Subject: Hand tomato slicer for sandwich kitchens

Hello,

We supply burger and sandwich kitchens. They still slice tomatoes with a knife, which is slow and uneven. We want a countertop hand slicer that turns a whole tomato into slices in one movement of the hand. We expect to sell 1,500 a year.

The portion standard is 3/8 in (9.5 mm), and a slice may be 0.5 mm off. Most fruit is about 60 mm high and should give no thick end piece. The biggest is 75 mm and must still go through. Slices should drop into a 65 mm deep pan whose rim tucks at least 30 mm under the outlet.

It stands loose on the counter and is put away after each shift in a space 440 mm long, 210 mm wide and 230 mm high. One person carries it, so 4 kg at most. A cut should need no more than 100 N from the working hand. Cooks lean on these things with 150 N and slam them to the end of their travel, either way, with 250 N. The free hand rests along one side, so a hand brushing that side must not meet an edge.

It is washed after every shift and rinsed at 82 °C. Nothing may flake into food. Kitchen staff must be able to change dull blades with the 7/16 in wrench they already own, and the result must not depend on their feel for it.

The slicer will be made in our own works, an aluminium foundry with a small machine shop. We have no furnace for hardening or heat treatment, and assembly is by hand with ordinary tools and a torque wrench. Works cost should stay below 80 dollars.

Please send us a design we can build.

Regards,
Purchasing, kitchen equipment

## Design

**What the fruit asks for**

The slice sets the pitch: blades every 9.5 mm, the first one 9.5 mm above the surface the fruit lies on. With 0.3 mm blades the slices come out at 9.2 to 9.35 mm. Five blades would put the top one at 47.5 mm and leave a 12.5 mm cap on a 60 mm tomato. Six put it at 57 mm, so that cap is 3 mm. A 75 mm fruit still gets an 18 mm cap, which I accept.

The blades can lie square to the push or on a slant. Square edges press on the skin before they cut it. At 35° to the travel, each millimetre of push draws the edge 0.82 mm along the skin and only 0.57 mm into it. A flatter slant slides more but needs longer blades. A path 104 mm wide takes 181 mm of blade at 35° and 304 mm at 20°. With the same legs, the 20° frame alone would cover about 400 mm of the 440 mm length and leave no room to load fruit. I take 35° and a 202 mm window.

**Pushing it through**

A hinged pusher has few parts, but its plates must stay parallel to the blades, so the hinge has to be vertical. On a 150 mm arm, a 169 mm stroke turns the pusher by 69°, and the pocket would turn with it against the fruit. A straight slide keeps the pocket square. Guide rods with bushings would be smooth, but they cost money and trap juice. The 80 dollar aim decides for making the board its own slideway: polyethylene, 375 x 104 x 12.7 mm, with a groove in each long edge. An aluminium channel lies on it and hooks a lip into each groove.

Six 2 mm aluminium plates, stacked on two M6 screws with 7.5 mm spacers, run between the blades, the top one above the last, with 3.35 mm to spare on the tighter side. Their pocket has a 42 mm radius. The slanted edges press the fruit towards the near side, where the pocket's short arm, 5° off the blades, holds it. A long arm closes the other side. The bottom slice has no plate; the carriage's front edge follows 7 mm behind the pocket and moves it on.

**Keeping six thin blades tight**

Slack blades would bow into the plates. Tensioning each one separately would mean six adjustments and a cook with a good ear. Instead the six blades hang on one 6 mm dowel at each end, between two slotted blocks, and the whole cartridge is 0.32 mm shorter than the distance between its seats in the frame. Two bolts hold the first block, and two more pull the second home against its seat. More torque then only clamps it. The bolts are 1/4-20, with heads for the 7/16 in wrench.

I count on 0.16 mm of the 0.32 as blade stretch; frame and joints take the rest. That gives 190,000 x 3.77 mm² x 0.16 / 219.6 = 520 N a blade, or 3.12 kN in all. The stress is 138 MPa in the blade and about 270 MPa beside its hole. Full-hard 301 strip yields at about 965 MPa and needs no furnace. The three sizes that set the draw have stated tolerances. I estimate 290 to 680 N in practice (180 to 860 N if every error adds up), against about 160 N needed to stop a blade twisting.

The arch over the fruit is too soft to hold this alone, so the base closes the loop. The pull acts 47 mm above the soles and the beam lies at about 99 mm, so the soles take 3.12 x 52/99 = 1.64 kN each, by friction. An M8 screw at 18 Nm gives roughly 12 kN, and at a friction of 0.2 that holds 2.4 kN. This sets the draw. At 0.4 mm the tightest cartridges would reach 810 N a blade and ask 2.55 kN of a sole; at 0.32 mm they reach 680 N and ask 2.14 kN, or 2.71 kN if every error adds up. The margin is thin, so the soles are degreased, and food-grade threadlocker is wet in the thread and under the head. At 82 °C the frame outgrows the blades by about 0.06 mm, which adds some 100 N a blade and turns the 2.14 kN into 2.46. Both 2.46 and 2.71 exceed the 2.4 kN held, so friction isn't enough: each sole needs a shoulder or dowel to take the pull, which isn't in the model yet, and must then be tested cold and hot.

**Standing on the counter**

The slicer weighs 33 N and would slide under any real push, so the free hand has to hold it. The arch carries a 102 x 46 mm palm pad. With 150 N on it and rubber at 0.7, the feet hold (33 + 150) x 0.7 = 128 N.

Feet 33 mm high and a base 40 mm high put the underside of the board at 73 mm, over the 65 mm pan. The board reaches 39 mm past the foremost foot. The slanted edges face the rear and the near side, so a bent sheet guard closes the wedge between arch and board there.

**How the pieces are made**

Base, arch and handle are A356, cast in gravity dies and left as cast, with a yield of about 100 MPa. At 1,500 a year pressure dies would not pay, and cutting these shapes from solid would break the cost aim. The dies ask for 2° of draft, rounded corners and 1.5 mm of stock on the main seats.

The carriage is sawn from a 6061-T6 extrusion, and every running face is milled from one zero. Plates and blades, at 9,000 a year each, earn press tools. The guard and the stainless stop strip are laser cut. Blocks are milled from bar, spacers are turned, and the board is milled from sheet. Feet are nitrile rubber moulded round bought M6 screws. Other fasteners are bought stainless. Nothing is painted.

Hot rinsing matters for the board. Across its width it outgrows the aluminium by about 0.4 mm a side, so the carriage gets 0.6 mm a side. Along its length only the pair of screws at x = 22 locates it; the other four sit in slots with 2.2 mm of travel each way.

**Putting it together**

Feet go into the base first. The board follows, screwed from below, with two thread inserts in its rear end. Then come the arch, torqued from below, and the guard. The blocks, blades and dowels make up the cartridge on the bench, with one block upside down to set its bolt holes lower. It swings onto ledges in the legs, which hold it while the four bolts go in. Carriage, handle and plates are assembled as one unit and slid on from the rear. The stop strip and its two thumb screws close the end. A blade change swaps the whole cartridge, since the dowels are pressed in, and undoes only those two screws and the four bolts.

**Check against the brief**

- Slice 9.5 ± 0.5 mm: met between blades, 9.2 mm less 0.1 mm of slit play. The bottom slice can fall to 9.35 - 0.2 - 0.05 = 9.1 mm with the cartridge down on its ledges, so board thickness and seat heights still need tolerances; real fruit to be tested.
- 60 mm fruit without a thick end: met, 3 mm cap. 75 mm fruit: passes, under an 82.8 mm window, with the 18 mm cap.
- Pan: it fits, with 73 mm of height and 39 mm of depth. Slices dropping into it: missed. At the end of the stroke a 75 mm fruit still lies 40 mm short of the board's end, and a hand must move it off, as the next fruit doesn't push it far enough. A 60 mm fruit needs 40 + 15 + 30 = 85 mm more plate and board to balance on the edge, and some 10 mm beyond that to drop: has the buyer room for 393 + 95 = 488 mm?
- Space: met, 393 x 186 x 208 mm with the pusher forward, over thumb screws and toes.
- Mass: met as drawn, estimated at 3.2 to 3.4 kg; to be weighed again with the cups, any added length and the other changes below.
- Push of 100 N: missed at the upper end of my estimate. For a 70 N cut I estimate 91 to 122 N at the grip, depending on friction and side thrust. Scalloped edges must bring the cut to 70 x 100/122 = 57 N; their pitch and depth have to be found by test.
- Standing loose: missed. It holds only while the free hand leans on the pad, and a wet counter takes away margin. A 250 N slam beats the 128 N the feet hold even then, and can send it off the counter. The feet must become suction cups, the foremost set back to leave the pan its 30 mm and all fitted after the arch, and be tested at 250 N, wet and without the hand. Pressed down by hand, a cup clamps little harder than it was pressed, and a wet counter with a friction of perhaps 0.35 asks for 250 / 0.35 - 33 = 680 N. How the cups are drawn down, and their size, have to be worked out. They must also stop it tipping: with the pusher back, 150 N on the grip's top acts 105 mm behind the rear feet, 15,750 N mm against at most 33 x 186 = 6,100 from the weight, and a slam there acts 206 mm up.
- 150 N on the pad: met at 520 N a blade, missed in the tightest cartridges. Taken as a beam fixed at both ends of the window, 150 x 202 / 8 = 3,790 N mm on the 30 x 6 mm section gives 21 MPa without counting the rib. Blade tension adds an estimated 40 to 54 MPa in the castings, and up to 71 at 680 N a blade. Simply added, that makes up to 75 MPa, or 92 at 680 N a blade, against a yield of about 100. A hot rinse turns the 92 into 21 + 81 = 102. At 860 N, with every error adding up, it would be 21 + 89 = 110. The castings must be thickened where the tension peaks, and the tightest cartridges are to be tested.
- 250 N slam: met in the metal parts for a single slam. Forward, one lug alone sees 250/42 = 6 MPa. Rearward, the strip sees 90 MPa, or 181 MPa if one lip takes it all, against about 205. The handle's arm sees about 60 MPa, reversed by slams either way; its fatigue life isn't shown and has to be worked out, with a deeper rib if it falls short. A slam at the grip's top also levers the lips up against the 3.7 mm of polyethylene over the grooves, and a rearward one pulls on the inserts in the board's end; both are to be tested.
- Covered side: met along the 90 mm of the guard, and behind it, where the nearest edge is 65 mm from the guard's end. The edges stay open to a hand reaching in from the rear. Fruit goes in that way, so it can't be closed for good; a warning triangle is cast on the base beside it. That stops no hand, so the hazard stays open until a cover that moves aside for loading is worked out.
- 82 °C rinse: met for the board, which grows 0.4 mm into 0.6 mm a side; missed at the soles until something besides friction holds them; tension during and after repeated rinses to be tested.
- Nothing to flake: met for coatings, as there are none. Wear of the polyethylene slideway and corrosion of the bare aluminium aren't shown; both need a wash and wear test with the buyer's detergent, and the aluminium a finish that lasts if it sheds.
- Blade change: met with one wrench and preset tension, but only as a complete cartridge. Single blades can't be changed in the kitchen. With all bolt holes at one height, a cartridge could go in with its edges to the front. So they sit 4 mm higher at the far end than at the near one, and a turned cartridge can't be bolted down at both ends. Blades put into the blocks the wrong way round would still pass, so the works checks on the bench that each cartridge has its edges on the right side.
- Production: no furnace needed; hand assembly. Extrusion, press work, laser cutting and rubber moulding are beyond a foundry and small machine shop, so the buyer must be asked whether those pieces may be bought in.
- Cost: not costed; it must be, against the 80 dollars, before release. The board as slideway, the sawn extrusion and the laser-cut guard serve it.

Other weak spots: a plate's leading tip bends for good at an estimated 40 N, so rough washing can spoil it, and a thicker plate has to be worked out. The base's foot bosses are thick for 5 mm walls, and I want one cut open from the first castings.

The model that follows still has plain rubber feet, straight edges, soles held by friction and the short board. Next:

1. Work out the cups and the other changes above, and draw them.
2. Test the cups, the soles (cold and at 82 °C), scalloped blades and all else that is to be tested above.
3. Cost it, and ask the buyer about length, detergent and bought-in pieces.

Its release waits for all three.

design.py (build123d, millimetres) builds the pieces and their assembly, and ends with product, the parts list, where each made piece names the folder of its shop programs. Its other words: bodies: what moves as one, the first standing still; joins: how the copies of a body hold; joints: a tree, each at 0 in the pose drawn; stops: copies that meet at the end of a range; order: each copy with the way it comes from, and how far; show: about six seconds of the product at work; carries: the load of its use; yearly: how many are made in a year; spec: the ratings, loads, sizes and flows of such a product; turn: leaves its place by turning; tolerances: datums, sizes and fits that matter, by piece.

FILE: design.py
"""Hand tomato slicer for 3/8 in slices. The pusher travels along x; the bridge's middle is over the origin."""
from math import copysign, cos, radians, sin, sqrt, tan

from build123d import *


PITCH, SLICES = 9.5, 6
SKEW = 35  # blades to the travel
DRAFT, STOCK, BLEND, EDGE_R = 2, 1.5, 2.5, 1.5  # gravity die castings: draft, machining stock, inside corners, edges
M4, M6, M8, M6_CLEAR, M8_CLEAR = 4, 6, 8, 6.6, 8.5
STACK_WASHER_T = 1.6

# Feet
FOOT_H, FOOT_BALL_R, FOOT_WAIST_R, FOOT_WAIST_Z, FOOT_TOP_R = 33, 10.5, 8.8, 21, 9
FOOT_SCREW_L, FOOT_SCREW_Z = 30, 12  # moulded in, head down: it stiffens the foot and is its stud
FOOT_Y = 70
FEET = [(-94, -FOOT_Y), (-120, FOOT_Y), (186, -FOOT_Y), (186, FOOT_Y)]

# Bridge: x along the blades, z up from its soles
BRIDGE_HALF, BRIDGE_W, BEAM_Z, WINDOW_Z, WINDOW_HALF = 141, 30, 102.5, 96.5, 101
LEG_Z, LEG_R, TOE_X, TOE_Z, TOE_R, FLARE_Z = 9, 7.5, 149, 15, 18, 27
END_FACE_Z, CUTTER_R = 19.5, 5
SOLE_X, SOLE_D = 136, 22
RIB_T, RIB_HALF = 10, 137
PALM_L, PALM_W, PALM_T, PALM_Z, PALM_R = 102, 46, 6, 136, 12
RECESS_X, RECESS_Z, RECESS_DEPTH = 129.5, 95, 22.5
LEDGE_X, RELIEF_X, RELIEF_DEPTH = 116, 126, 7  # a ledge carries the blade block, and steps back from the passing carriage
SEAT_X, SEAT_Z = 131, 89  # a milled seat in each leg
SOLE_THREAD = 15
PALM_FLAT = 0.25  # the pad's ridge is milled off with the stub of its feeder

# Base: z up from its rim
BASE_X, BASE_W, DECK_W, DECK_Z, BASE_R = (-129, 195), 161, 119, 38, 4
WALL, ROOF_Z, CROSS_RIBS, CROSS_RIB_T, CROSS_RIB_H = 5, 34, (-45, 35, 145), 4, 16
BOSS_D, BOSS_Z, BOSS_WEBS = 28.5, 39, (110, 270)
BOSS_X, BOSS_Y = SOLE_X * cos(radians(SKEW)), SOLE_X * sin(radians(SKEW))
BOSSES = [(-BOSS_X, -BOSS_Y), (BOSS_X, BOSS_Y)]
NOTCH_Z, NOTCH_HALF = 19, 8
COUNTERBORE_D, COUNTERBORE_Z = 14, 27
NAME_PAD_L, NAME_PAD_Y = 51, -77.5
WARNING_Y, WARNING_H = -67, 0.8  # a raised triangle on top of the name pad, beside the open rear and upright as seen from there
WARNING_SIGN = [(-6.5, 0, 1), (5, -6.5, 1), (5, 6.5, 1)]
WARNING_MARKS = [[(start, -0.8, 0), (end, -0.8, 0), (end, 0.8, 0), (start, 0.8, 0)] for start, end in ((-2.8, 1.2), (2.2, 3.8))]
GUARD_BOSS_L, GUARD_BOSS_Y, GUARD_FACE_Y, GUARD_FACE_Z = 18, -75, -73, 26
GUARD_SCREW_X, GUARD_SCREW_Z, GUARD_THREAD = (-63.5, 14), 33.5, 10  # thread depth
BED_L, BED_W, BED_Z = 314, 102, 40  # the board lies on this with its whole width, and leaves juice no slot
BOARD_SCREWS = [(x, y) for x in (22, -85, 165) for y in (-30, 30)]
SLOT_L, SLOT_W = 8.5, 5  # the first pair holds the board in place; the others lie in slots, and let it grow in hot water
FOOT_THREAD = 11
LUG_L, LUG_W, LUG_Y, LUG_Z, STOP_X = 14.5, 8, 57, 51, -48  # front stop

# Board and slide stop
BOARD_X, BOARD_W, BOARD_T, BOARD_R = (-170, 205), 104, 12.7, 4
GROOVE_Z, GROOVE_H, GROOVE_DEPTH = 5, 4, 5
GROOVE_START, GROOVE_CUTTER_D = -52, 40
PILOT_D, PILOT_DEPTH = 3, 11
INSERT_L, INSERT_PILOT_D, INSERT_PILOT_DEPTH = 12, 5.2, 15  # steel threads for the thumb screws, which come out at every wash
THUMB_Y, THUMB_LEAF_D, THUMB_L = 38, 13, 12
STRIP_L, STRIP_H, STRIP_T, STRIP_HOLE_D = 102, 15, 3, 4.5
BOARD_Z = FOOT_H + BED_Z
BOARD_TOP = BOARD_Z + BOARD_T

# Blade cartridge
BLADE_W, BLADE_T, BLADE_BEVEL, BLADE_TAIL, BLADE_HOLE_D = 13, 0.3, 10, 7, 6.1  # bevel a side
BLOCK_L, BLOCK_W, BLOCK_FOOT, BLOCK_CHAMFER = 30, 14, 2.5, 2  # it reaches 1.5 diameters past its pin, the way the blades pull
NOSE_CHAMFER = 4  # lets the pusher plates pass the slit end
SLIT_W, BLOCK_THREAD = 0.4, 11
PIN_D, PIN_L, PIN_X, PIN_HOLE_D = 6, 55, 21, 5.99  # one dowel in one reamed hole holds all the blades
# The cartridge is this much shorter than the seats are apart, and stands here just taut. The last quarter of a turn pulls the
# near block home, and no further whatever the torque: each blade stretches 0.16 and carries 520 N; frame and eyes give the rest.
TENSION_DRAW = 0.32
SEAT_TOL, PIN_TOL, SPAN_TOL = 0.06, 0.03, 0.09  # plus or minus, on what sets the draw: seat to seat, bolting face to pin, a blade's hole to hole
BOLT_D, BOLT_PITCH, BOLT_L, BOLT_AF = 6.35, 1.27, 19.05, 11.1  # 1/4-20 UNC x 3/4 in, for a 7/16 in wrench
BOLT_CLEAR, BOLT_SPAN = 6.8, 28
BOLT_SHIFT = 2  # bolts sit this much high at the far end and low at the near one: a cartridge with its edges to the front won't bolt in
BLOCK_H = (SLICES - 1) * PITCH + 2 * BLOCK_FOOT  # its slits lie alike either way up
SLIT_DEPTH = BLOCK_L - PIN_X + BLADE_TAIL  # a blade pushed home, its back flush with the block, has its hole in line for the pin
BLADE_BACK, BLADE_EDGE = BLOCK_W / 2, BLOCK_W / 2 - BLADE_W
BLOCK_Z = BOARD_TOP + PITCH - BLOCK_FOOT
SLITS = [BLOCK_FOOT + k * PITCH for k in range(SLICES)]
BLOCK_BOLTS = [(BLOCK_H + side * BOLT_SPAN) / 2 + BOLT_SHIFT for side in (-1, 1)]
BRIDGE_Z = FOOT_H + BOSS_Z
BRIDGE_BOLTS = [BLOCK_Z - BRIDGE_Z + z for z in BLOCK_BOLTS]
NEAR_BOLTS = [z - 2 * BOLT_SHIFT for z in BRIDGE_BOLTS]  # the near block is the same piece upside down
LEDGE_Z = BLOCK_Z - BRIDGE_Z - 0.2
HOLE_SPAN = 2 * (SEAT_X - PIN_X) - TENSION_DRAW - (BLADE_HOLE_D - PIN_D)
BLADE_L = HOLE_SPAN + 2 * BLADE_TAIL

# Pusher, drawn against the front stop
CARRIAGE_T, CHEEK_T = 5.5, 5
CHEEK_H = 12  # deep, to meet the stop lugs with a wide face
CARRIAGE_L, LIP_REACH, LIP_PLAY = 84, 4.2, 0.4
LIP_SETBACK, LIP_TAPER, LIP_CUTTER_R = 8, 30, 5  # the carriage lies on the board's end before its lips must find the grooves
SIDE_PLAY = 0.6  # a side, between milled faces: room for a board warm from the wash
SINK_D, HEAD_SUNK = 12.4, 0.2  # for DIN 963 M6: slotted heads brush clean, and stay clear of the board
STACK_SCREW_L, HANDLE_SCREW_L = 70, 20
CHEEK_Y, LIP_Y = BOARD_W / 2 + SIDE_PLAY, BOARD_W / 2 - LIP_REACH
LIP_Z = (GROOVE_Z - BOARD_T + LIP_PLAY, GROOVE_Z + GROOVE_H - BOARD_T - LIP_PLAY)
STROKE = BOARD_X[1] - STOP_X - CARRIAGE_L
PLATE_T, POCKET_R = 2, 42
POST_HOLE_D, SPACER_D = 6.2, 14
SPACER_H = PITCH - PLATE_T
PLATE_OUTLINE = [  # x, y, corner radius
    (-108, 52, 1.5), (-108, 48, 1.5), (-55, 37, POCKET_R),  # leading arm and pocket
    (-55, -30, POCKET_R), (-73, -45, 2), (-65, -52, 6),  # trailing arm, 5 degrees off the blades, and short, to let the fruit in
    (-28, -52, 8), (13, -22, 6), (13, -3, 6),  # back
    (-49, 52, 3)]
POSTS = [(-25, -36), (5, -15)]

# Handle: origin in the middle of its sole
HANDLE_FOOT_L, HANDLE_FOOT_W, HANDLE_FOOT_H, HANDLE_SCREW_Y, HANDLE_THREAD = 20, 30, 28, 7.5, 17
HANDLE_X, HANDLE_Y = STOP_X + CARRIAGE_L - HANDLE_FOOT_L / 2, -12
HANDLE_SCREWS = [(HANDLE_X, HANDLE_Y + side * HANDLE_SCREW_Y) for side in (-1, 1)]
GRIP_W, FLANK_DEPTH, FLANK_DRAFT = 18, 5, 12
ARM_RIB_L, ARM_RIB_T, ARM_RIB_Z = 101, 6, (8.5, 24.5)
GRIP_OUTLINE = [(0, 5, 0), (124, 7, 14), (124, 50, 40), (109.5, 95.5, 40), (109.5, 115, 6), (83.5, 115, 5),
                (83.5, 96.5, 30), (101, 40.5, 20), (101, 31.5, 8), (82.5, 11.5, 10), (0, 11.5, 0)]
FLANK_OUTLINE = [(106, 15.5, 5), (120.5, 15.5, 5), (120.5, 49.5, 36), (106, 95, 44), (106, 110, 5), (87.5, 110, 5),
                 (87.5, 97, 26), (106, 40.5, 24)]
HEEL_PAD = [(97, 3.5, 1.5), (106, 3.5, 1.5), (108, 8.5, 0), (95, 8.5, 0)]
KNEE_X, KNEE_Z = 98, 15  # middle of the solid corner between arm and grip
STUB_X, STUB_L, STUB_W, STUB_Z = 83, 18, 12, 6  # what milling leaves of the feeder's neck

# Guard: origin under the inner face of its wall; the roof reaches over the bridge's beam
GUARD_X, GUARD_Z, GUARD_H, GUARD_T, GUARD_BEND_R, GUARD_CORNER_R = (-70, 20.5), 61, 115.5, 1.5, 6, 4
GUARD_HOLE_D, ROOF_GAP = 4.5, 8.5  # the roof ends this far from the bridge's middle plane
GUARD_HOLE_Z = FOOT_H + GUARD_SCREW_Z - GUARD_Z
ROOF_REACH = [x * tan(radians(SKEW)) - ROOF_GAP / cos(radians(SKEW)) - GUARD_FACE_Y for x in GUARD_X]

SLOPE = tan(radians(DRAFT))
UP = (Align.CENTER, Align.CENTER, Align.MIN)
DOWN = (Align.CENTER, Align.CENTER, Align.MAX)


def outline(corners):
    """A face through corners (x, y, radius)."""
    with BuildSketch() as sketch:
        Polygon(*[corner[:2] for corner in corners], align=None)
        for x, y, radius in corners:
            if radius:
                fillet(sketch.vertices().sort_by_distance((x, y, 0))[0], radius)
    return sketch.sketch


def mirrored(corners):
    return corners + [(-x, y, radius) for x, y, radius in reversed(corners)]


def drafted(corners, plane, depth, angle=DRAFT):
    """An outline drawn out of its plane, narrowing by the draft."""
    with BuildPart() as prism:
        with BuildSketch(plane):
            add(outline(corners))
        extrude(amount=depth)
        draft(prism.faces().filter_by(plane, reverse=True), plane, copysign(angle, depth))
    return prism.part


def base_hollow():
    """The room under the base, with its foot bosses and cross ribs."""
    roof, middle = ROOF_Z, sum(BASE_X) / 2
    lean = (BASE_W - DECK_W) / 2 / DECK_Z
    length, width = BASE_X[1] - BASE_X[0] - 2 * WALL, BASE_W - 2 * WALL * sqrt(1 + lean**2)
    with BuildPart() as hollow:
        with BuildSketch(Pos(middle, 0, 0)):
            Rectangle(length, width)
        with BuildSketch(Pos(middle, 0, roof)):
            Rectangle(length - 2 * roof * SLOPE, width - 2 * roof * lean)
        loft(ruled=True)
        with BuildSketch(Pos(BOSS_X, NAME_PAD_Y + WALL)):
            RectangleRounded(NAME_PAD_L - 2 * WALL, 30, 5, align=(Align.CENTER, Align.MIN))
        extrude(amount=roof, taper=DRAFT)
        fillet(hollow.edges().filter_by_position(Axis.Z, 1, roof), BLEND)
        with Locations(*FEET):
            Cone(FOOT_TOP_R, FOOT_TOP_R + roof * SLOPE, roof, align=UP, mode=Mode.SUBTRACT)
        with Locations(*BOSSES, (BASE_X[0] + WALL, -BOSS_Y)):
            Cone(BOSS_D / 2, BOSS_D / 2 + roof * SLOPE, roof, align=UP, mode=Mode.SUBTRACT)
        root = CROSS_RIB_T / 2 + CROSS_RIB_H * SLOPE
        rib = [(CROSS_RIB_T / 2, -CROSS_RIB_H, 1.5), (root, 0, BLEND), (8, 0, 0), (8, 1, 0)]
        with BuildSketch(Plane.XZ), Locations(*[(x, roof) for x in CROSS_RIBS]):
            add(outline(rib + [(-x, z, r) for x, z, r in reversed(rib)]))
        extrude(amount=BASE_W, both=True, mode=Mode.SUBTRACT)
    return hollow.part


def base_notches():
    """The skirt steps back under each bridge boss, to let the screw in."""
    inner, rim, outer = BOSS_Y - NOTCH_HALF, BASE_W / 2 + 1, BOSS_Y + BOSS_D
    left, right = BOSS_X - NOTCH_HALF, BOSS_X + NOTCH_HALF
    shared = [(right + BOSS_D, outer, 0), (left - BOSS_D, outer, 0), (left - BOSS_D, rim, 0), (left, rim, 4), (left, inner, 6)]
    near = [(-x, -y, radius) for x, y, radius in shared + [(right + BOSS_D, inner, 0)]]
    far = shared + [(right, inner, 6), (right, rim, 4), (right + BOSS_D, rim, 0)]
    notches = [drafted(notch, Plane.XY, NOTCH_Z) for notch in (near, far)]
    return [notch.fillet(EDGE_R, notch.edges().group_by(Axis.Z)[-1]) for notch in notches]


def base_body():
    """The outside of the base, as cast."""
    with BuildPart() as base:
        with BuildSketch(Plane.YZ):
            Polygon((-BASE_W / 2, 0), (BASE_W / 2, 0), (DECK_W / 2, DECK_Z), (-DECK_W / 2, DECK_Z), align=None)
        extrude(amount=BASE_X[1] + 10, both=True)
        with BuildSketch():  # bridge bosses, name pad, guard bosses
            for (x, y), angle in zip(BOSSES, BOSS_WEBS):
                with Locations(Pos(x, y) * Rot(Z=angle) * Pos(20, 0)):
                    SlotCenterToCenter(40, BOSS_D)
            with Locations((BOSS_X, NAME_PAD_Y)):
                RectangleRounded(NAME_PAD_L, 30, 3.5, align=(Align.CENTER, Align.MIN))
            with Locations(*[(x, GUARD_BOSS_Y) for x in GUARD_SCREW_X]):
                RectangleRounded(GUARD_BOSS_L, 30, 3.5, align=(Align.CENTER, Align.MIN))
        extrude(amount=DECK_Z, taper=DRAFT)
        fillet(base.edges(Select.NEW).filter_by_position(Axis.Z, 0.1, DECK_Z - 1), BLEND)
        with BuildSketch(Plane.XZ), Locations((sum(BASE_X) / 2, 0)):
            Trapezoid(BASE_X[1] - BASE_X[0], LUG_Z, 90 - DRAFT, align=(Align.CENTER, Align.MIN))
        extrude(amount=BASE_W, both=True, mode=Mode.INTERSECT)
        ends = base.faces().sort_by(Axis.X)
        fillet((ends[0].edges() + ends[-1].edges()).filter_by_position(Axis.Z, 1, DECK_Z - 1), BASE_R)
        fillet(base.faces().sort_by(Axis.Z)[-1].edges(), EDGE_R)
        with BuildSketch(Plane.XY.offset(DECK_Z)), Locations(*BOSSES):  # bridge seats
            Circle(SOLE_D / 2)
        extrude(amount=BOSS_Z + STOCK - DECK_Z, taper=DRAFT)
        with BuildSketch(Plane.XY.offset(DECK_Z)), Locations((sum(BASE_X) / 2, 0)):  # bed
            RectangleRounded(BED_L, BED_W, BASE_R)
        extrude(amount=BED_Z + STOCK - DECK_Z, taper=10)
        fillet(base.edges(Select.LAST).filter_by_position(Axis.Z, DECK_Z - 0.1, DECK_Z + 0.1), EDGE_R)
        with BuildSketch(Plane.XY.offset(ROOF_Z)), Locations((STOP_X, 0)), GridLocations(0, 2 * LUG_Y, 1, 2):  # stop lugs
            with Locations((2 * STOCK, 0)):
                RectangleRounded(LUG_L + 2 * STOCK, LUG_W, 3, align=(Align.MAX, Align.CENTER))
        extrude(amount=LUG_Z - ROOF_Z, taper=DRAFT)
        fillet(base.edges().group_by(Axis.Z)[-1], 2)
        add(Pos(BOSS_X, WARNING_Y, DECK_Z) * drafted(WARNING_SIGN, Plane.XY, WARNING_H))
        add([Pos(BOSS_X, WARNING_Y, DECK_Z + WARNING_H) * drafted(mark, Plane.XY, -WARNING_H) for mark in WARNING_MARKS], mode=Mode.SUBTRACT)
    return base.part


def make_base():
    with BuildPart() as base:
        add(base_body())
        add([base_hollow(), *base_notches()], mode=Mode.SUBTRACT)
        with Locations(*[(x, y, BOSS_Z) for x, y in BOSSES]):  # milled faces
            Cylinder(BOSS_D / 2, 2 * STOCK, align=UP, mode=Mode.SUBTRACT)
        with Locations((sum(BASE_X) / 2, 0, BED_Z)):
            Box(BED_L, BED_W, 2 * STOCK, align=UP, mode=Mode.SUBTRACT)
        with Locations((STOP_X + 2 * STOCK, 0, BED_Z)):
            Box(4 * STOCK, BASE_W, LUG_Z, align=UP, mode=Mode.SUBTRACT)
        with Locations(*[(x, GUARD_FACE_Y - STOCK, GUARD_FACE_Z) for x in GUARD_SCREW_X]):
            Box(2 * GUARD_BOSS_L, 2 * STOCK, DECK_Z, align=UP, mode=Mode.SUBTRACT)
        with Locations(*[Pos(x, y, NOTCH_Z) * Rot(X=180) for x, y in BOSSES]):
            CounterBoreHole(M8_CLEAR / 2, COUNTERBORE_D / 2, COUNTERBORE_Z - NOTCH_Z)
        with BuildSketch():
            with Locations(*BOARD_SCREWS[:2]):
                Circle(SLOT_W / 2)
            with Locations(*BOARD_SCREWS[2:]):
                SlotOverall(SLOT_L, SLOT_W)
        extrude(amount=BED_Z, mode=Mode.SUBTRACT)
        with Locations(*FEET):
            Hole(M6 / 2, FOOT_THREAD)
        with Locations(*[Pos(x, GUARD_FACE_Y, GUARD_SCREW_Z) * Rot(X=90) for x in GUARD_SCREW_X]):
            Hole(M4 / 2, GUARD_THREAD)
    return base.part


def bridge_recess():
    """The pocket for a blade block in the +x leg, open to -y; the other leg's opens the other way."""
    low, high = LEDGE_Z + STOCK, RECESS_Z
    corners = [(WINDOW_HALF - 5, LEG_Z - 5, 0), (LEDGE_X, LEG_Z - 5, 0), (LEDGE_X, low, 1), (RECESS_X, low, 4),
               (RECESS_X, high, 4), (WINDOW_HALF - 5, high, 0)]
    mouth = Plane.XZ.offset(BRIDGE_W / 2)
    with BuildPart() as recess:
        add(drafted(corners, mouth, -RECESS_DEPTH))
        fillet(recess.faces().sort_by(Axis.Y)[-1].edges(), EDGE_R)
        add(drafted([corners[0], (RELIEF_X, LEG_Z - 5, 0), (RELIEF_X, low + 5, 0), (WINDOW_HALF - 5, low + 5, 0)], mouth, -RELIEF_DEPTH))
    return recess.part


def bridge_seat():
    """What is milled out of that pocket: the ledge, and the seat, which runs on past it to clear the block's corner."""
    with BuildPart() as seat:
        with BuildSketch(Plane.XZ.offset(BRIDGE_W / 2)):
            with Locations((SEAT_X - CUTTER_R, (LEDGE_Z + SEAT_Z) / 2)):
                SlotCenterToCenter(SEAT_Z - LEDGE_Z, 2 * CUTTER_R, rotation=90)
            with Locations((SEAT_X, LEDGE_Z)):
                Rectangle(SEAT_X - LEDGE_X + CUTTER_R, 2 * CUTTER_R, align=(Align.MAX, Align.MIN))
        extrude(amount=-RECESS_DEPTH)
    return seat.part

def bridge_body():
    """The bridge as cast, before its recesses."""
    end = BRIDGE_HALF + STOCK
    with BuildPart() as palm:
        add(drafted(mirrored([(PALM_L / 2, PALM_Z - PALM_T, 0), (PALM_L / 2, PALM_Z, 0)]), Plane.XZ, PALM_W / 2))
        fillet(palm.edges().filter_by(Axis.Z).group_by(Axis.Y)[0], PALM_R)
        flats = palm.faces().sort_by(Axis.Z)
        fillet((flats[0].edges() + flats[-1].edges()).filter_by_position(Axis.Y, -PALM_W, -1), 2)
    with BuildPart() as rib:
        add(drafted(mirrored([(RIB_HALF, BEAM_Z - 1, 0), (PALM_L / 2 - 0.5, PALM_Z - 0.3, 0)]), Plane.XZ, RIB_T / 2))
        fillet(rib.faces().sort_by(Axis.Y)[0].edges().filter_by(Axis.X, reverse=True), 2)
    with BuildPart() as bridge:
        add(drafted(mirrored([(WINDOW_HALF, WINDOW_Z, BLEND), (WINDOW_HALF, LEG_Z, 0), (TOE_X + 1, LEG_Z, 0), (TOE_X + 1, TOE_Z, 9),
                              (end, FLARE_Z, 20), (end, BEAM_Z, 0)]), Plane.XZ, BRIDGE_W / 2))
        flank = bridge.faces().sort_by(Axis.Y)[0].edges()
        fillet([edge for edge in flank if abs(edge.center().X) > BRIDGE_HALF], LEG_R)
        fillet(bridge.faces().sort_by(Axis.Z)[-1].edges().filter_by_position(Axis.Y, -BRIDGE_W, -1), 3)
        flank = bridge.faces().sort_by(Axis.Y)[0].edges()
        fillet([edge for edge in flank if abs(edge.center().X) < WINDOW_HALF + 1 and edge.center().Z < WINDOW_Z + 1], EDGE_R)
        with BuildSketch():  # round toes
            SlotOverall(2 * TOE_X, 2 * TOE_R)
        extrude(amount=PALM_Z, mode=Mode.INTERSECT)
        toes = bridge.edges().filter_by_position(Axis.Z, 0, LEG_Z + 1).filter_by_position(Axis.Y, -BRIDGE_W, -1)
        fillet([edge for edge in toes if abs(edge.center().X) > WINDOW_HALF + 5], 3)
        add([rib.part, palm.part])
        fillet(bridge.edges().filter_by(Axis.X).filter_by_position(Axis.Y, -RIB_T / 2 - 0.1, -RIB_T / 2 + 0.1), BLEND)
        mirror(about=Plane.XZ)
        with Locations((-SOLE_X, 0, -STOCK), (SOLE_X, 0, -STOCK)):
            Cylinder(SOLE_D / 2, LEG_Z + 2 * STOCK, rotation=(0, 0, 90), align=UP)
        fillet(bridge.edges(Select.NEW), 1.5)
        with BuildSketch(Plane.YZ):  # draft on the soles
            Polygon((0, -STOCK), (-BRIDGE_W, BRIDGE_W * SLOPE - STOCK), (0, -BRIDGE_W), (BRIDGE_W, BRIDGE_W * SLOPE - STOCK), align=None)
        extrude(amount=TOE_X, both=True, mode=Mode.SUBTRACT)
    return bridge.part


def make_bridge():
    with BuildPart() as bridge:
        add(bridge_body())
        with PolarLocations(0, 2):
            add([bridge_recess(), bridge_seat()], mode=Mode.SUBTRACT)
        split(bisect_by=Plane.XY)
        split(bisect_by=Plane.XY.offset(PALM_Z - PALM_FLAT), keep=Keep.BOTTOM)
        with BuildSketch(Plane.XZ), Locations((0, END_FACE_Z)), GridLocations(2 * BRIDGE_HALF + BRIDGE_W, 0, 2, 1):  # milled end faces
            RectangleRounded(BRIDGE_W, BEAM_Z, CUTTER_R, align=(Align.CENTER, Align.MIN))
        extrude(amount=BRIDGE_W, both=True, mode=Mode.SUBTRACT)
        for turn, heights in ((0, BRIDGE_BOLTS), (180, NEAR_BOLTS)):
            with Locations(*[Rot(Z=turn) * Pos(BRIDGE_HALF, 0, z) * Rot(Y=90) for z in heights]):
                Hole(BOLT_CLEAR / 2, BRIDGE_HALF - RELIEF_X)
        with PolarLocations(0, 2):
            with Locations((SOLE_X, 0)):
                Hole(M8 / 2, SOLE_THREAD)
    return bridge.part

def handle_casting():
    with BuildPart() as foot:
        add(drafted(mirrored([(HANDLE_FOOT_L / 2, -STOCK, 0), (HANDLE_FOOT_L / 2, HANDLE_FOOT_H, 0)]), Plane.XZ, HANDLE_FOOT_W / 2))
        fillet(foot.edges().filter_by_position(Axis.Z, 1, HANDLE_FOOT_H).filter_by_position(Axis.Y, -HANDLE_FOOT_W, -1), 3)
    with BuildPart() as rib:
        low, high = ARM_RIB_Z
        add(drafted([(0, low, 0), (ARM_RIB_L, low, 0), (ARM_RIB_L, high, 0), (0, high, 0)], Plane.XZ, ARM_RIB_T / 2))
        fillet(rib.edges().filter_by(Axis.X).group_by(Axis.Y)[0].sort_by(Axis.Z)[-1], 2)
    with BuildPart() as handle:
        add(drafted(GRIP_OUTLINE, Plane.XZ, GRIP_W / 2))
        add(drafted(FLANK_OUTLINE, Plane.XZ.offset(GRIP_W / 2), -FLANK_DEPTH, FLANK_DRAFT), mode=Mode.SUBTRACT)
        fillet(handle.faces().filter_by(Axis.Y).sort_by(Axis.Y)[1].edges(), BLEND)
        fillet(handle.faces().sort_by(Axis.Y)[0].edges(), EDGE_R)
        add(rib.part)
        fillet(handle.edges(Select.NEW).filter_by_position(Axis.Y, -GRIP_W, -0.1).filter_by_position(Axis.X, 1, ARM_RIB_L), 2)
        add([foot.part, drafted(HEEL_PAD, Plane.XZ, ARM_RIB_T / 2)])
        fillet(handle.edges(Select.NEW).filter_by_position(Axis.Y, -GRIP_W, -0.1), EDGE_R)
        mirror(about=Plane.XZ)
    return handle.part


def make_handle():
    with BuildPart() as handle:
        add(handle_casting())
        split(bisect_by=Plane.XY)
        with Locations((STUB_X, 0, STUB_Z)):
            Box(STUB_L, STUB_W, 2, align=UP)
        with GridLocations(0, 2 * HANDLE_SCREW_Y, 1, 2):
            Hole(M6 / 2, HANDLE_THREAD)
    return handle.part


def make_board():
    with BuildPart() as board:
        with BuildSketch(), Locations((sum(BOARD_X) / 2, 0)):
            RectangleRounded(BOARD_X[1] - BOARD_X[0], BOARD_W, BOARD_R)
        extrude(amount=BOARD_T)
        with BuildSketch(Plane.XY.offset(GROOVE_Z)):
            with Locations(((GROOVE_START + BOARD_X[1]) / 2, 0)), GridLocations(0, BOARD_W - 2 * GROOVE_DEPTH + GROOVE_CUTTER_D, 1, 2):
                SlotCenterToCenter(BOARD_X[1] - GROOVE_START, GROOVE_CUTTER_D)
        extrude(amount=GROOVE_H, mode=Mode.SUBTRACT)
        with Locations(*BOARD_SCREWS):
            Hole(PILOT_D / 2, PILOT_DEPTH)
        with Locations(*[Pos(BOARD_X[1], y, BOARD_T / 2) * Rot(Y=90) for y in (-THUMB_Y, THUMB_Y)]):
            Hole(INSERT_PILOT_D / 2, INSERT_PILOT_DEPTH)
    return board.part


def make_slide_stop():
    """Origin between its holes; its upper edge lies flush with the board."""
    with BuildPart() as stop:
        with BuildSketch():
            with Locations((0, (BOARD_T - STRIP_H) / 2)):
                RectangleRounded(STRIP_L, STRIP_H, 2)
            with GridLocations(2 * THUMB_Y, 0, 2, 1):
                Circle(STRIP_HOLE_D / 2, mode=Mode.SUBTRACT)
        extrude(amount=STRIP_T)
    return stop.part


def foot_body():
    with BuildPart() as foot:
        with BuildSketch(Plane.XZ):
            with BuildLine():
                RadiusArc((0, 0), (FOOT_BALL_R, FOOT_BALL_R), -FOOT_BALL_R)
                shank = Line((FOOT_TOP_R, FOOT_H), (FOOT_WAIST_R, FOOT_WAIST_Z))
                TangentArc(shank @ 1, (FOOT_BALL_R, FOOT_BALL_R), tangent=shank % 1)
                Polyline((FOOT_TOP_R, FOOT_H), (0, FOOT_H), (0, 0))
            make_face()
        revolve()
    return foot.part


def make_foot():
    with BuildPart() as foot:
        add(foot_body())
        with Locations(Pos(0, 0, FOOT_SCREW_Z) * Rot(X=180)):
            add(make_foot_screw(), mode=Mode.SUBTRACT)
    return foot.part


def make_guard():
    front, rear = GUARD_X
    with BuildPart() as guard:
        with BuildSketch(Plane.YZ.offset(front)):
            add(outline([(-GUARD_T, 0, 0), (0, 0, 0), (0, GUARD_H - GUARD_T, GUARD_BEND_R), (ROOF_REACH[1], GUARD_H - GUARD_T, 0),
                         (ROOF_REACH[1], GUARD_H, 0), (-GUARD_T, GUARD_H, GUARD_BEND_R + GUARD_T)]))
        extrude(amount=rear - front)
        with BuildSketch():
            add(outline([(front, -2 * GUARD_T, 0), (rear, -2 * GUARD_T, 0), (rear, ROOF_REACH[1], GUARD_CORNER_R), (front, ROOF_REACH[0], GUARD_CORNER_R)]))
        extrude(amount=GUARD_H, mode=Mode.INTERSECT)
        fillet(guard.edges().filter_by(Axis.Y).group_by(Axis.Z)[0], GUARD_CORNER_R)
        with Locations(*[Pos(x, 0, GUARD_HOLE_Z) * Rot(X=90) for x in GUARD_SCREW_X]):
            Hole(GUARD_HOLE_D / 2)
    return guard.part


def make_blade():
    """Origin between its holes; the edge is on -y, bevelled from both faces."""
    heel = BLADE_EDGE + BLADE_T / 2 / tan(radians(BLADE_BEVEL))
    with BuildPart() as blade:
        with BuildSketch(Plane.YZ):
            Polygon((BLADE_EDGE, 0), (heel, -BLADE_T / 2), (BLADE_BACK, -BLADE_T / 2), (BLADE_BACK, BLADE_T / 2), (heel, BLADE_T / 2), align=None)
        extrude(amount=BLADE_L / 2, both=True)
        with GridLocations(HOLE_SPAN, 0, 2, 1):
            Hole(BLADE_HOLE_D / 2)
    return blade.part


def make_blade_block():
    """Its bolting face is x = 0, chamfered to swing in past the seat; the slits open to -x."""
    with BuildPart() as block:
        Box(BLOCK_L, BLOCK_W, BLOCK_H, align=(Align.MAX, Align.CENTER, Align.MIN))
        chamfer(block.edges().filter_by(Axis.Z).group_by(Axis.X)[-1], BLOCK_CHAMFER)
        chamfer(block.edges().filter_by(Axis.Z).group_by(Axis.X)[0], NOSE_CHAMFER)
        with Locations(*[(-BLOCK_L, 0, z) for z in SLITS]):
            Box(2 * SLIT_DEPTH, BLOCK_W, SLIT_W, mode=Mode.SUBTRACT)
        with Locations((-PIN_X, 0)):
            Hole(PIN_HOLE_D / 2)
        with Locations(*[Pos(0, 0, z) * Rot(Y=90) for z in BLOCK_BOLTS]):
            Hole(BOLT_D / 2, BLOCK_THREAD)
    return block.part


def carriage_section(stock=0):
    """Corners of the channel, with heights from the top of the board. As extruded it has stock on the faces that run."""
    inner, outer = CHEEK_Y - stock, CHEEK_Y + CHEEK_T
    low, high = LIP_Z[0] - stock, LIP_Z[1] + stock
    return mirrored([(inner, -stock, stock), (inner, high, stock), (LIP_Y, high, 0.5 + stock), (LIP_Y, low, 0.5 + stock), (inner, low, stock),
                     (inner, -CHEEK_H, 0.5 + stock), (outer, -CHEEK_H, 1), (outer, CARRIAGE_T, 3)])


def make_carriage():
    start, reach = STOP_X + LIP_SETBACK, 2 * LIP_REACH
    lead_in = [(STOP_X, CHEEK_Y, 0), (start, CHEEK_Y, LIP_CUTTER_R), (start + reach / tan(radians(LIP_TAPER)), CHEEK_Y - reach, 0)]
    with BuildPart() as carriage:
        with BuildSketch(Plane.YZ.offset(STOP_X)):
            add(outline(carriage_section()))
        extrude(amount=CARRIAGE_L)
        with BuildSketch():
            add(outline([(x, -y, radius) for x, y, radius in lead_in] + lead_in[::-1]))
        extrude(amount=-CHEEK_H, mode=Mode.SUBTRACT)
        with Locations(*[Pos(x, y) * Rot(X=180) for x, y in POSTS + HANDLE_SCREWS]):
            CounterSinkHole(M6_CLEAR / 2, SINK_D / 2, counter_sink_angle=90)
    return carriage.part


def make_pusher_plate():
    with BuildPart() as plate:
        with BuildSketch():
            add(outline(PLATE_OUTLINE))
            with Locations(*POSTS):
                Circle(POST_HOLE_D / 2, mode=Mode.SUBTRACT)
        extrude(amount=PLATE_T)
    return plate.part


def make_spacer():
    with BuildPart() as spacer:
        Cylinder(SPACER_D / 2, SPACER_H, align=UP)
        Hole(POST_HOLE_D / 2)
    return spacer.part


# Bought parts, all stainless


def make_hex_bolt(d, length, across_flats, indent=0):
    with BuildPart() as bolt:
        Cylinder(0.59 * across_flats, 4, align=UP)
        chamfer(bolt.edges().filter_by(GeomType.CIRCLE), 0.09 * across_flats)
        with BuildSketch():
            RegularPolygon(across_flats / 2, 6, major_radius=False)
        extrude(amount=4, mode=Mode.INTERSECT)
        Cylinder(d / 2, length, align=DOWN)
        if indent:
            with Locations((0, 0, 4)):
                Cone(0.36 * across_flats, 0.41 * across_flats, indent, align=DOWN, mode=Mode.SUBTRACT)
    return bolt.part


def make_foot_screw():
    return make_hex_bolt(M6, FOOT_SCREW_L, 10)


def make_pan_screw(length, head_h=3.1):
    with BuildPart() as screw:
        Cylinder(4, head_h, align=UP)
        fillet(screw.edges().sort_by(Axis.Z)[-1], 1.8)
        Cylinder(M4 / 2, length, align=DOWN)
        with Locations((0, 0, head_h)), PolarLocations(0, 2, angular_range=180):
            Box(4.4, 1, 2, align=DOWN, mode=Mode.SUBTRACT)
    return screw.part


def make_socket_screw(d, length, head_d, key):
    with BuildPart() as screw:
        Cylinder(head_d / 2, d, align=UP)
        Cylinder(d / 2, length, align=DOWN)
        with BuildSketch(Plane.XY.offset(d)):
            RegularPolygon(key / 2, 6, major_radius=False)
        extrude(amount=-0.55 * d, mode=Mode.SUBTRACT)
    return screw.part


def make_sunk_screw(length):
    with BuildPart() as screw:
        Cylinder(5.5, 3, align=DOWN)
        Cone(M6 / 2, M6, 3, align=DOWN, mode=Mode.INTERSECT)
        Cylinder(M6 / 2, length, align=DOWN)
        Box(SINK_D, 1.6, 1.2, align=DOWN, mode=Mode.SUBTRACT)
    return screw.part


def make_cap_nut():
    with BuildPart() as nut:
        Cylinder(4.75, 12, align=UP)
        fillet(nut.edges().sort_by(Axis.Z)[-1], 4.5)
        with BuildSketch():
            RegularPolygon(5, 6, major_radius=False)
        extrude(amount=4.8)
        Hole(M6 / 2, 7.2)
    return nut.part


def make_washer(bore, outside, thickness):
    with BuildPart() as washer:
        Cylinder(outside / 2, thickness, align=UP)
        Hole(bore / 2)
    return washer.part


def make_thumb_screw():
    with BuildPart() as screw:
        with BuildSketch(Plane.XZ), Locations((0, THUMB_LEAF_D / 2 + 2)):
            Circle(THUMB_LEAF_D / 2)
        extrude(amount=1.2, both=True)
        fillet(screw.edges().filter_by(GeomType.CIRCLE), 0.8)
        Cone(4, 1, 5, align=UP)
        Cylinder(4.5, 1.5, align=UP)
        Cylinder(M4 / 2, THUMB_L, align=DOWN)
    return screw.part


def make_insert():
    with BuildPart() as insert:
        Cylinder(M6 / 2, INSERT_L, align=DOWN)
        Hole(M4 / 2)
    return insert.part


def make_blade_pin():
    with BuildPart() as pin:
        Cylinder(PIN_D / 2, PIN_L, align=UP)
        chamfer(pin.edges().filter_by(GeomType.CIRCLE), 0.6)
    return pin.part


if __name__ == "__main__":
    foot, blade, block, pin = make_foot(), make_blade(), make_blade_block(), make_blade_pin()
    plate, spacer, cap_nut, thumb_screw = make_pusher_plate(), make_spacer(), make_cap_nut(), make_thumb_screw()
    foot_screw, guard_screw, board_screw = make_foot_screw(), make_pan_screw(10), make_pan_screw(16)
    bolt, bridge_screw = make_hex_bolt(BOLT_D, BOLT_L, BOLT_AF, indent=0.5), make_socket_screw(M8, 25, 13, 6)
    stack_screw, handle_screw = make_sunk_screw(STACK_SCREW_L), make_sunk_screw(HANDLE_SCREW_L)
    insert, stack_washer = make_insert(), make_washer(6.4, 12, STACK_WASHER_T)
    skew, from_below = Rot(Z=SKEW), Rot(X=180)
    blocks = [skew * Pos(SEAT_X, 0, BLOCK_Z), skew * Rot(Z=180) * Pos(SEAT_X - TENSION_DRAW, 0, BLOCK_Z + BLOCK_H) * from_below]
    bolts = [Pos(BRIDGE_HALF, 0, BRIDGE_Z + z) * Rot(Y=90) for z in BRIDGE_BOLTS]
    near_bolts = [Pos(BRIDGE_HALF, 0, BRIDGE_Z + z) * Rot(Y=90) for z in NEAR_BOLTS]
    thumbs = [Pos(BOARD_X[1], y, BOARD_Z + BOARD_T / 2) * Rot(Y=90) for y in (-THUMB_Y, THUMB_Y)]
    deck = BOARD_TOP + CARRIAGE_T
    assembly = Compound(children=[
        Pos(0, 0, FOOT_H) * make_base(),  # Base-1
        *[Pos(x, y) * foot for x, y in FEET],  # Foot
        *[Pos(x, y, FOOT_SCREW_Z) * from_below * foot_screw for x, y in FEET],  # Foot screw
        Pos(0, 0, BOARD_Z) * make_board(),  # Board-1
        *[Pos(x, y, FOOT_H + ROOF_Z) * from_below * board_screw for x, y in BOARD_SCREWS],  # Board screw
        Plane.YZ.location * Pos(0, BOARD_Z + BOARD_T / 2, BOARD_X[1]) * make_slide_stop(),  # Slide stop-1
        *[place * insert for place in thumbs],  # Thread insert
        *[place * Pos(0, 0, STRIP_T) * thumb_screw for place in thumbs],  # Thumb screw
        Pos(0, 0, BRIDGE_Z) * skew * make_bridge(),  # Bridge-1
        *[Pos(x, y, FOOT_H + COUNTERBORE_Z) * from_below * bridge_screw for x, y in BOSSES],  # Bridge screw
        *[place * block for place in blocks],  # Blade block
        *[skew * Pos(TENSION_DRAW / 2, 0, BLOCK_Z + z) * blade for z in SLITS],  # Blade
        *[place * Pos(-PIN_X, 0, (BLOCK_H - PIN_L) / 2) * pin for place in blocks],  # Blade pin
        *[skew * place * bolt for place in bolts],  # Seat bolt
        *[skew * Rot(Z=180) * place * bolt for place in near_bolts],  # Tension bolt
        Pos(0, GUARD_FACE_Y, GUARD_Z) * make_guard(),  # Guard-1
        *[Pos(x, GUARD_FACE_Y - GUARD_T, FOOT_H + GUARD_SCREW_Z) * Rot(X=90) * guard_screw for x in GUARD_SCREW_X],  # Guard screw
        Pos(0, 0, BOARD_TOP) * make_carriage(),  # Carriage-1
        Pos(HANDLE_X, HANDLE_Y, deck) * make_handle(),  # Handle-1
        *[Pos(x, y, BOARD_TOP + HEAD_SUNK) * from_below * handle_screw for x, y in HANDLE_SCREWS],  # Handle screw
        *[Pos(x, y, BOARD_TOP + HEAD_SUNK) * from_below * stack_screw for x, y in POSTS],  # Stack screw
        *[Pos(x, y, deck + k * PITCH) * spacer for k in range(SLICES) for x, y in POSTS],  # Spacer
        *[Pos(0, 0, deck + SPACER_H + k * PITCH) * plate for k in range(SLICES)],  # Pusher plate
        *[Pos(x, y, deck + SLICES * PITCH) * stack_washer for x, y in POSTS],  # Stack washer
        *[Pos(x, y, deck + SLICES * PITCH + STACK_WASHER_T) * cap_nut for x, y in POSTS],  # Cap nut
    ])


def copies(name, count, first=1):
    return [f"{name}-{k}" for k in range(first, first + count)]


def put(names, way, travel):
    return {"put": names, "from": way, "travel": travel}


def thread(d, pitch, end, start=0, male=True):
    return {"male": male, "d": d, "pitch": pitch, "from": [0, 0, -start], "to": [0, 0, -end]}


STAINLESS = {"material": "stainless steel 304", "finish": "stainless steel"}
ABOVE, BELOW, REAR, NEAR = [0, 0, 1], [0, 0, -1], [1, 0, 0], [0, -1, 0]
FAR_END = [cos(radians(SKEW)), sin(radians(SKEW)), 0]
NEAR_END = [-v for v in FAR_END]

product = {
    "name": "Tomato slicer",
    "yearly": 1500,

    "pieces": {
        "Base": {"folder": "base", "material": "aluminium A356", "finish": "aluminium"},
        "Bridge": {"folder": "bridge", "material": "aluminium A356", "finish": "aluminium"},
        "Handle": {"folder": "handle", "material": "aluminium A356", "finish": "aluminium"},
        "Board": {"folder": "board", "material": "HDPE", "finish": "white plastic"},
        "Slide stop": {"folder": "slide_stop", "material": "stainless steel 304", "finish": "stainless steel"},
        "Foot": {"folder": "foot", "material": "rubber NBR", "finish": "black rubber"},
        "Guard": {"folder": "guard", "material": "aluminium 5052-H32", "finish": "aluminium"},
        "Blade": {"folder": "blade", "material": "stainless spring steel 301", "finish": "stainless steel"},
        "Blade block": {"folder": "blade_block", "material": "aluminium 6061-T6", "finish": "aluminium"},
        "Carriage": {"folder": "carriage", "material": "aluminium 6061-T6", "finish": "aluminium"},
        "Pusher plate": {"folder": "pusher_plate", "material": "aluminium 5052-H32", "finish": "aluminium"},
        "Spacer": {"folder": "spacer", "material": "aluminium 6061-T6", "finish": "aluminium"},
        **{name: {"bought": part, **STAINLESS} for name, part in {
            "Foot screw": "ISO4017 M6x30", "Bridge screw": "ISO4762 M8x25", "Guard screw": "ISO7045 M4x10",
            "Blade pin": "ISO2338 6x55", "Stack washer": "ISO7089 M6", "Cap nut": "DIN1587 M6"}.items()},
        **{name: {"bought": "indented hex cap screw 1/4-20 UNC x 3/4 in", **STAINLESS, "grams": 8, "threads": [thread(BOLT_D, BOLT_PITCH, BOLT_L)]}
           for name in ("Seat bolt", "Tension bolt")},
        **{name: {"bought": f"slotted countersunk screw DIN 963 M6x{length}", **STAINLESS, "grams": grams, "threads": [thread(M6, 1, length, start=3)]}
           for name, length, grams in (("Handle screw", HANDLE_SCREW_L, 4), ("Stack screw", STACK_SCREW_L, 13))},
        "Board screw": {"bought": "blunt thread-forming pan screw for plastics 4 x 16", **STAINLESS, "grams": 2, "threads": [thread(M4, -1.8, 16)]},
        "Thread insert": {"bought": f"self-tapping threaded insert for plastics M4, 6 x {INSERT_L}", **STAINLESS, "grams": 1.5,
                          "threads": [thread(M6, -1, INSERT_L), thread(M4, 0.7, INSERT_L, male=False)]},
        "Thumb screw": {"bought": f"spade-head thumb screw with shoulder M4x{THUMB_L}", **STAINLESS, "grams": 5, "threads": [thread(M4, 0.7, THUMB_L)]},
    },
    "bodies": {
        "frame": ["Base-1"],
        "pusher": ["Carriage-1", "Handle-1", *copies("Handle screw", 2), *copies("Stack screw", 2), *copies("Spacer", 2 * SLICES),
                   *copies("Pusher plate", SLICES), *copies("Stack washer", 2), *copies("Cap nut", 2)],
    },
    "joins": [[f"Blade pin-{k}", f"Blade block-{k}", "press"] for k in (1, 2)]
    + [[f"Foot-{k}", f"Foot screw-{k}", "overmould"] for k in range(1, 5)],
    "joints": [{"name": "stroke", "type": "slide", "on": "frame", "moves": "pusher", "at": [STOP_X + CARRIAGE_L / 2, 0, BOARD_TOP],
                "axis": REAR, "range": [0, STROKE]}],
    "stops": [{"joint": "stroke", "at": 0, "between": ["Carriage-1", "Base-1"]},
              {"joint": "stroke", "at": STROKE, "between": ["Carriage-1", "Slide stop-1"]}],
    "order": [
        {"put": ["Base-1"]},
        *[step for k in range(1, 5) for step in (
            {"group": f"foot {k}", "steps": [{"put": [f"Foot screw-{k}"]}, put([f"Foot-{k}"], BELOW, 30)]}, put([f"@foot {k}"], BELOW, 20))],
        put(["Board-1"], ABOVE, 30), put(copies("Board screw", len(BOARD_SCREWS)), BELOW, 90), put(copies("Thread insert", 2), REAR, 20),
        # The base braces the legs before the blades pull on them: soles and seats are degreased, and each bridge screw (A2-70)
        # is done up to 18 Nm with its threadlocker still wet, in the thread and under the head
        put(["Bridge-1"], ABOVE, 40), put(copies("Bridge screw", 2), BELOW, 90),
        put(["Guard-1"], NEAR, 100), put(copies("Guard screw", 2), NEAR, 25),
        {"group": "cartridge", "steps": [
            {"put": ["Blade block-1"]}, put(copies("Blade", SLICES), NEAR_END, 20), put(["Blade pin-1"], ABOVE, 70),
            put(["Blade block-2"], NEAR_END, 20), put(["Blade pin-2"], ABOVE, 70)]},
        {**put(["@cartridge"], REAR, 350), "turn": {"at": [-FAR_END[1] * BLOCK_W / 4, FAR_END[0] * BLOCK_W / 4, 0], "axis": ABOVE, "angle": -25}},
        put(copies("Seat bolt", 2), FAR_END, 35), put(copies("Tension bolt", 2), NEAR_END, 40),  # each pair is done up until its block is home
        {"group": "slide", "steps": [
            {"put": ["Carriage-1"]}, put(["Handle-1"], ABOVE, 20), put(copies("Handle screw", 2), BELOW, 35),
            put(copies("Stack screw", 2), BELOW, 85),
            *[put(names, ABOVE, 75) for k in range(SLICES) for names in (copies("Spacer", 2, first=2 * k + 1), [f"Pusher plate-{k + 1}"])],
            put(copies("Stack washer", 2), ABOVE, 20), put(copies("Cap nut", 2), ABOVE, 20)]},
        put(["@slide"], REAR, 330),
        put(["Slide stop-1"], REAR, 20), put(copies("Thumb screw", 2), REAR, 30),
    ],
    "show": [{"move": {"stroke": STROKE}, "seconds": 2}, {"move": {"stroke": 0}, "seconds": 1},
             {"move": {"stroke": STROKE}, "seconds": 2}, {"move": {"stroke": 0}, "seconds": 1}],

    "tolerances": {  # they hold the blades' tension in any cartridge and any bridge; a cartridge's blades come from one run of the die
        "Bridge": {"datums": [[SEAT_X, 0, sum(BRIDGE_BOLTS) / 2], *[[(SEAT_X + BRIDGE_HALF) / 2, 0, z] for z in BRIDGE_BOLTS]],
                   "features": [{"at": [-SEAT_X, 0, sum(BRIDGE_BOLTS) / 2], "place": SEAT_TOL}]},
        "Blade block": {"datums": [[0, 0, BLOCK_H / 2], [-BLOCK_L / 3, BLOCK_W / 2, BLOCK_H / 2], [-BLOCK_L / 3, 0, 0]],
                        "features": [{"at": [-PIN_X, 0, BLOCK_H / 2], "d": PIN_HOLE_D, "size": "H7", "position": 2 * PIN_TOL}]},
        "Blade": {"datums": [[0, 0, -BLADE_T / 2], [-HOLE_SPAN / 2, 0, 0]],
                  "features": [{"at": [HOLE_SPAN / 2, 0, 0], "d": BLADE_HOLE_D, "position": 2 * SPAN_TOL}]},
    },
    "carries": [{"on": ["Bridge-1"], "newtons": 150}],
    "spec": {
        "size": [387, 184, 210], "grams": 3200,
        "work": [{"drive": "stroke", "by": "arm", "out": "stroke", "travel": 165, "newtons": 70}],  # the hand drives the pusher directly
        "loads": [{"joint": "stroke", "newtons": 250},  # an arm's full force against either stop
                  {"on": "Bridge-1", "newtons": 150, "way": BELOW, "at": [0, 0, BRIDGE_Z + PALM_Z]}],
    },
}
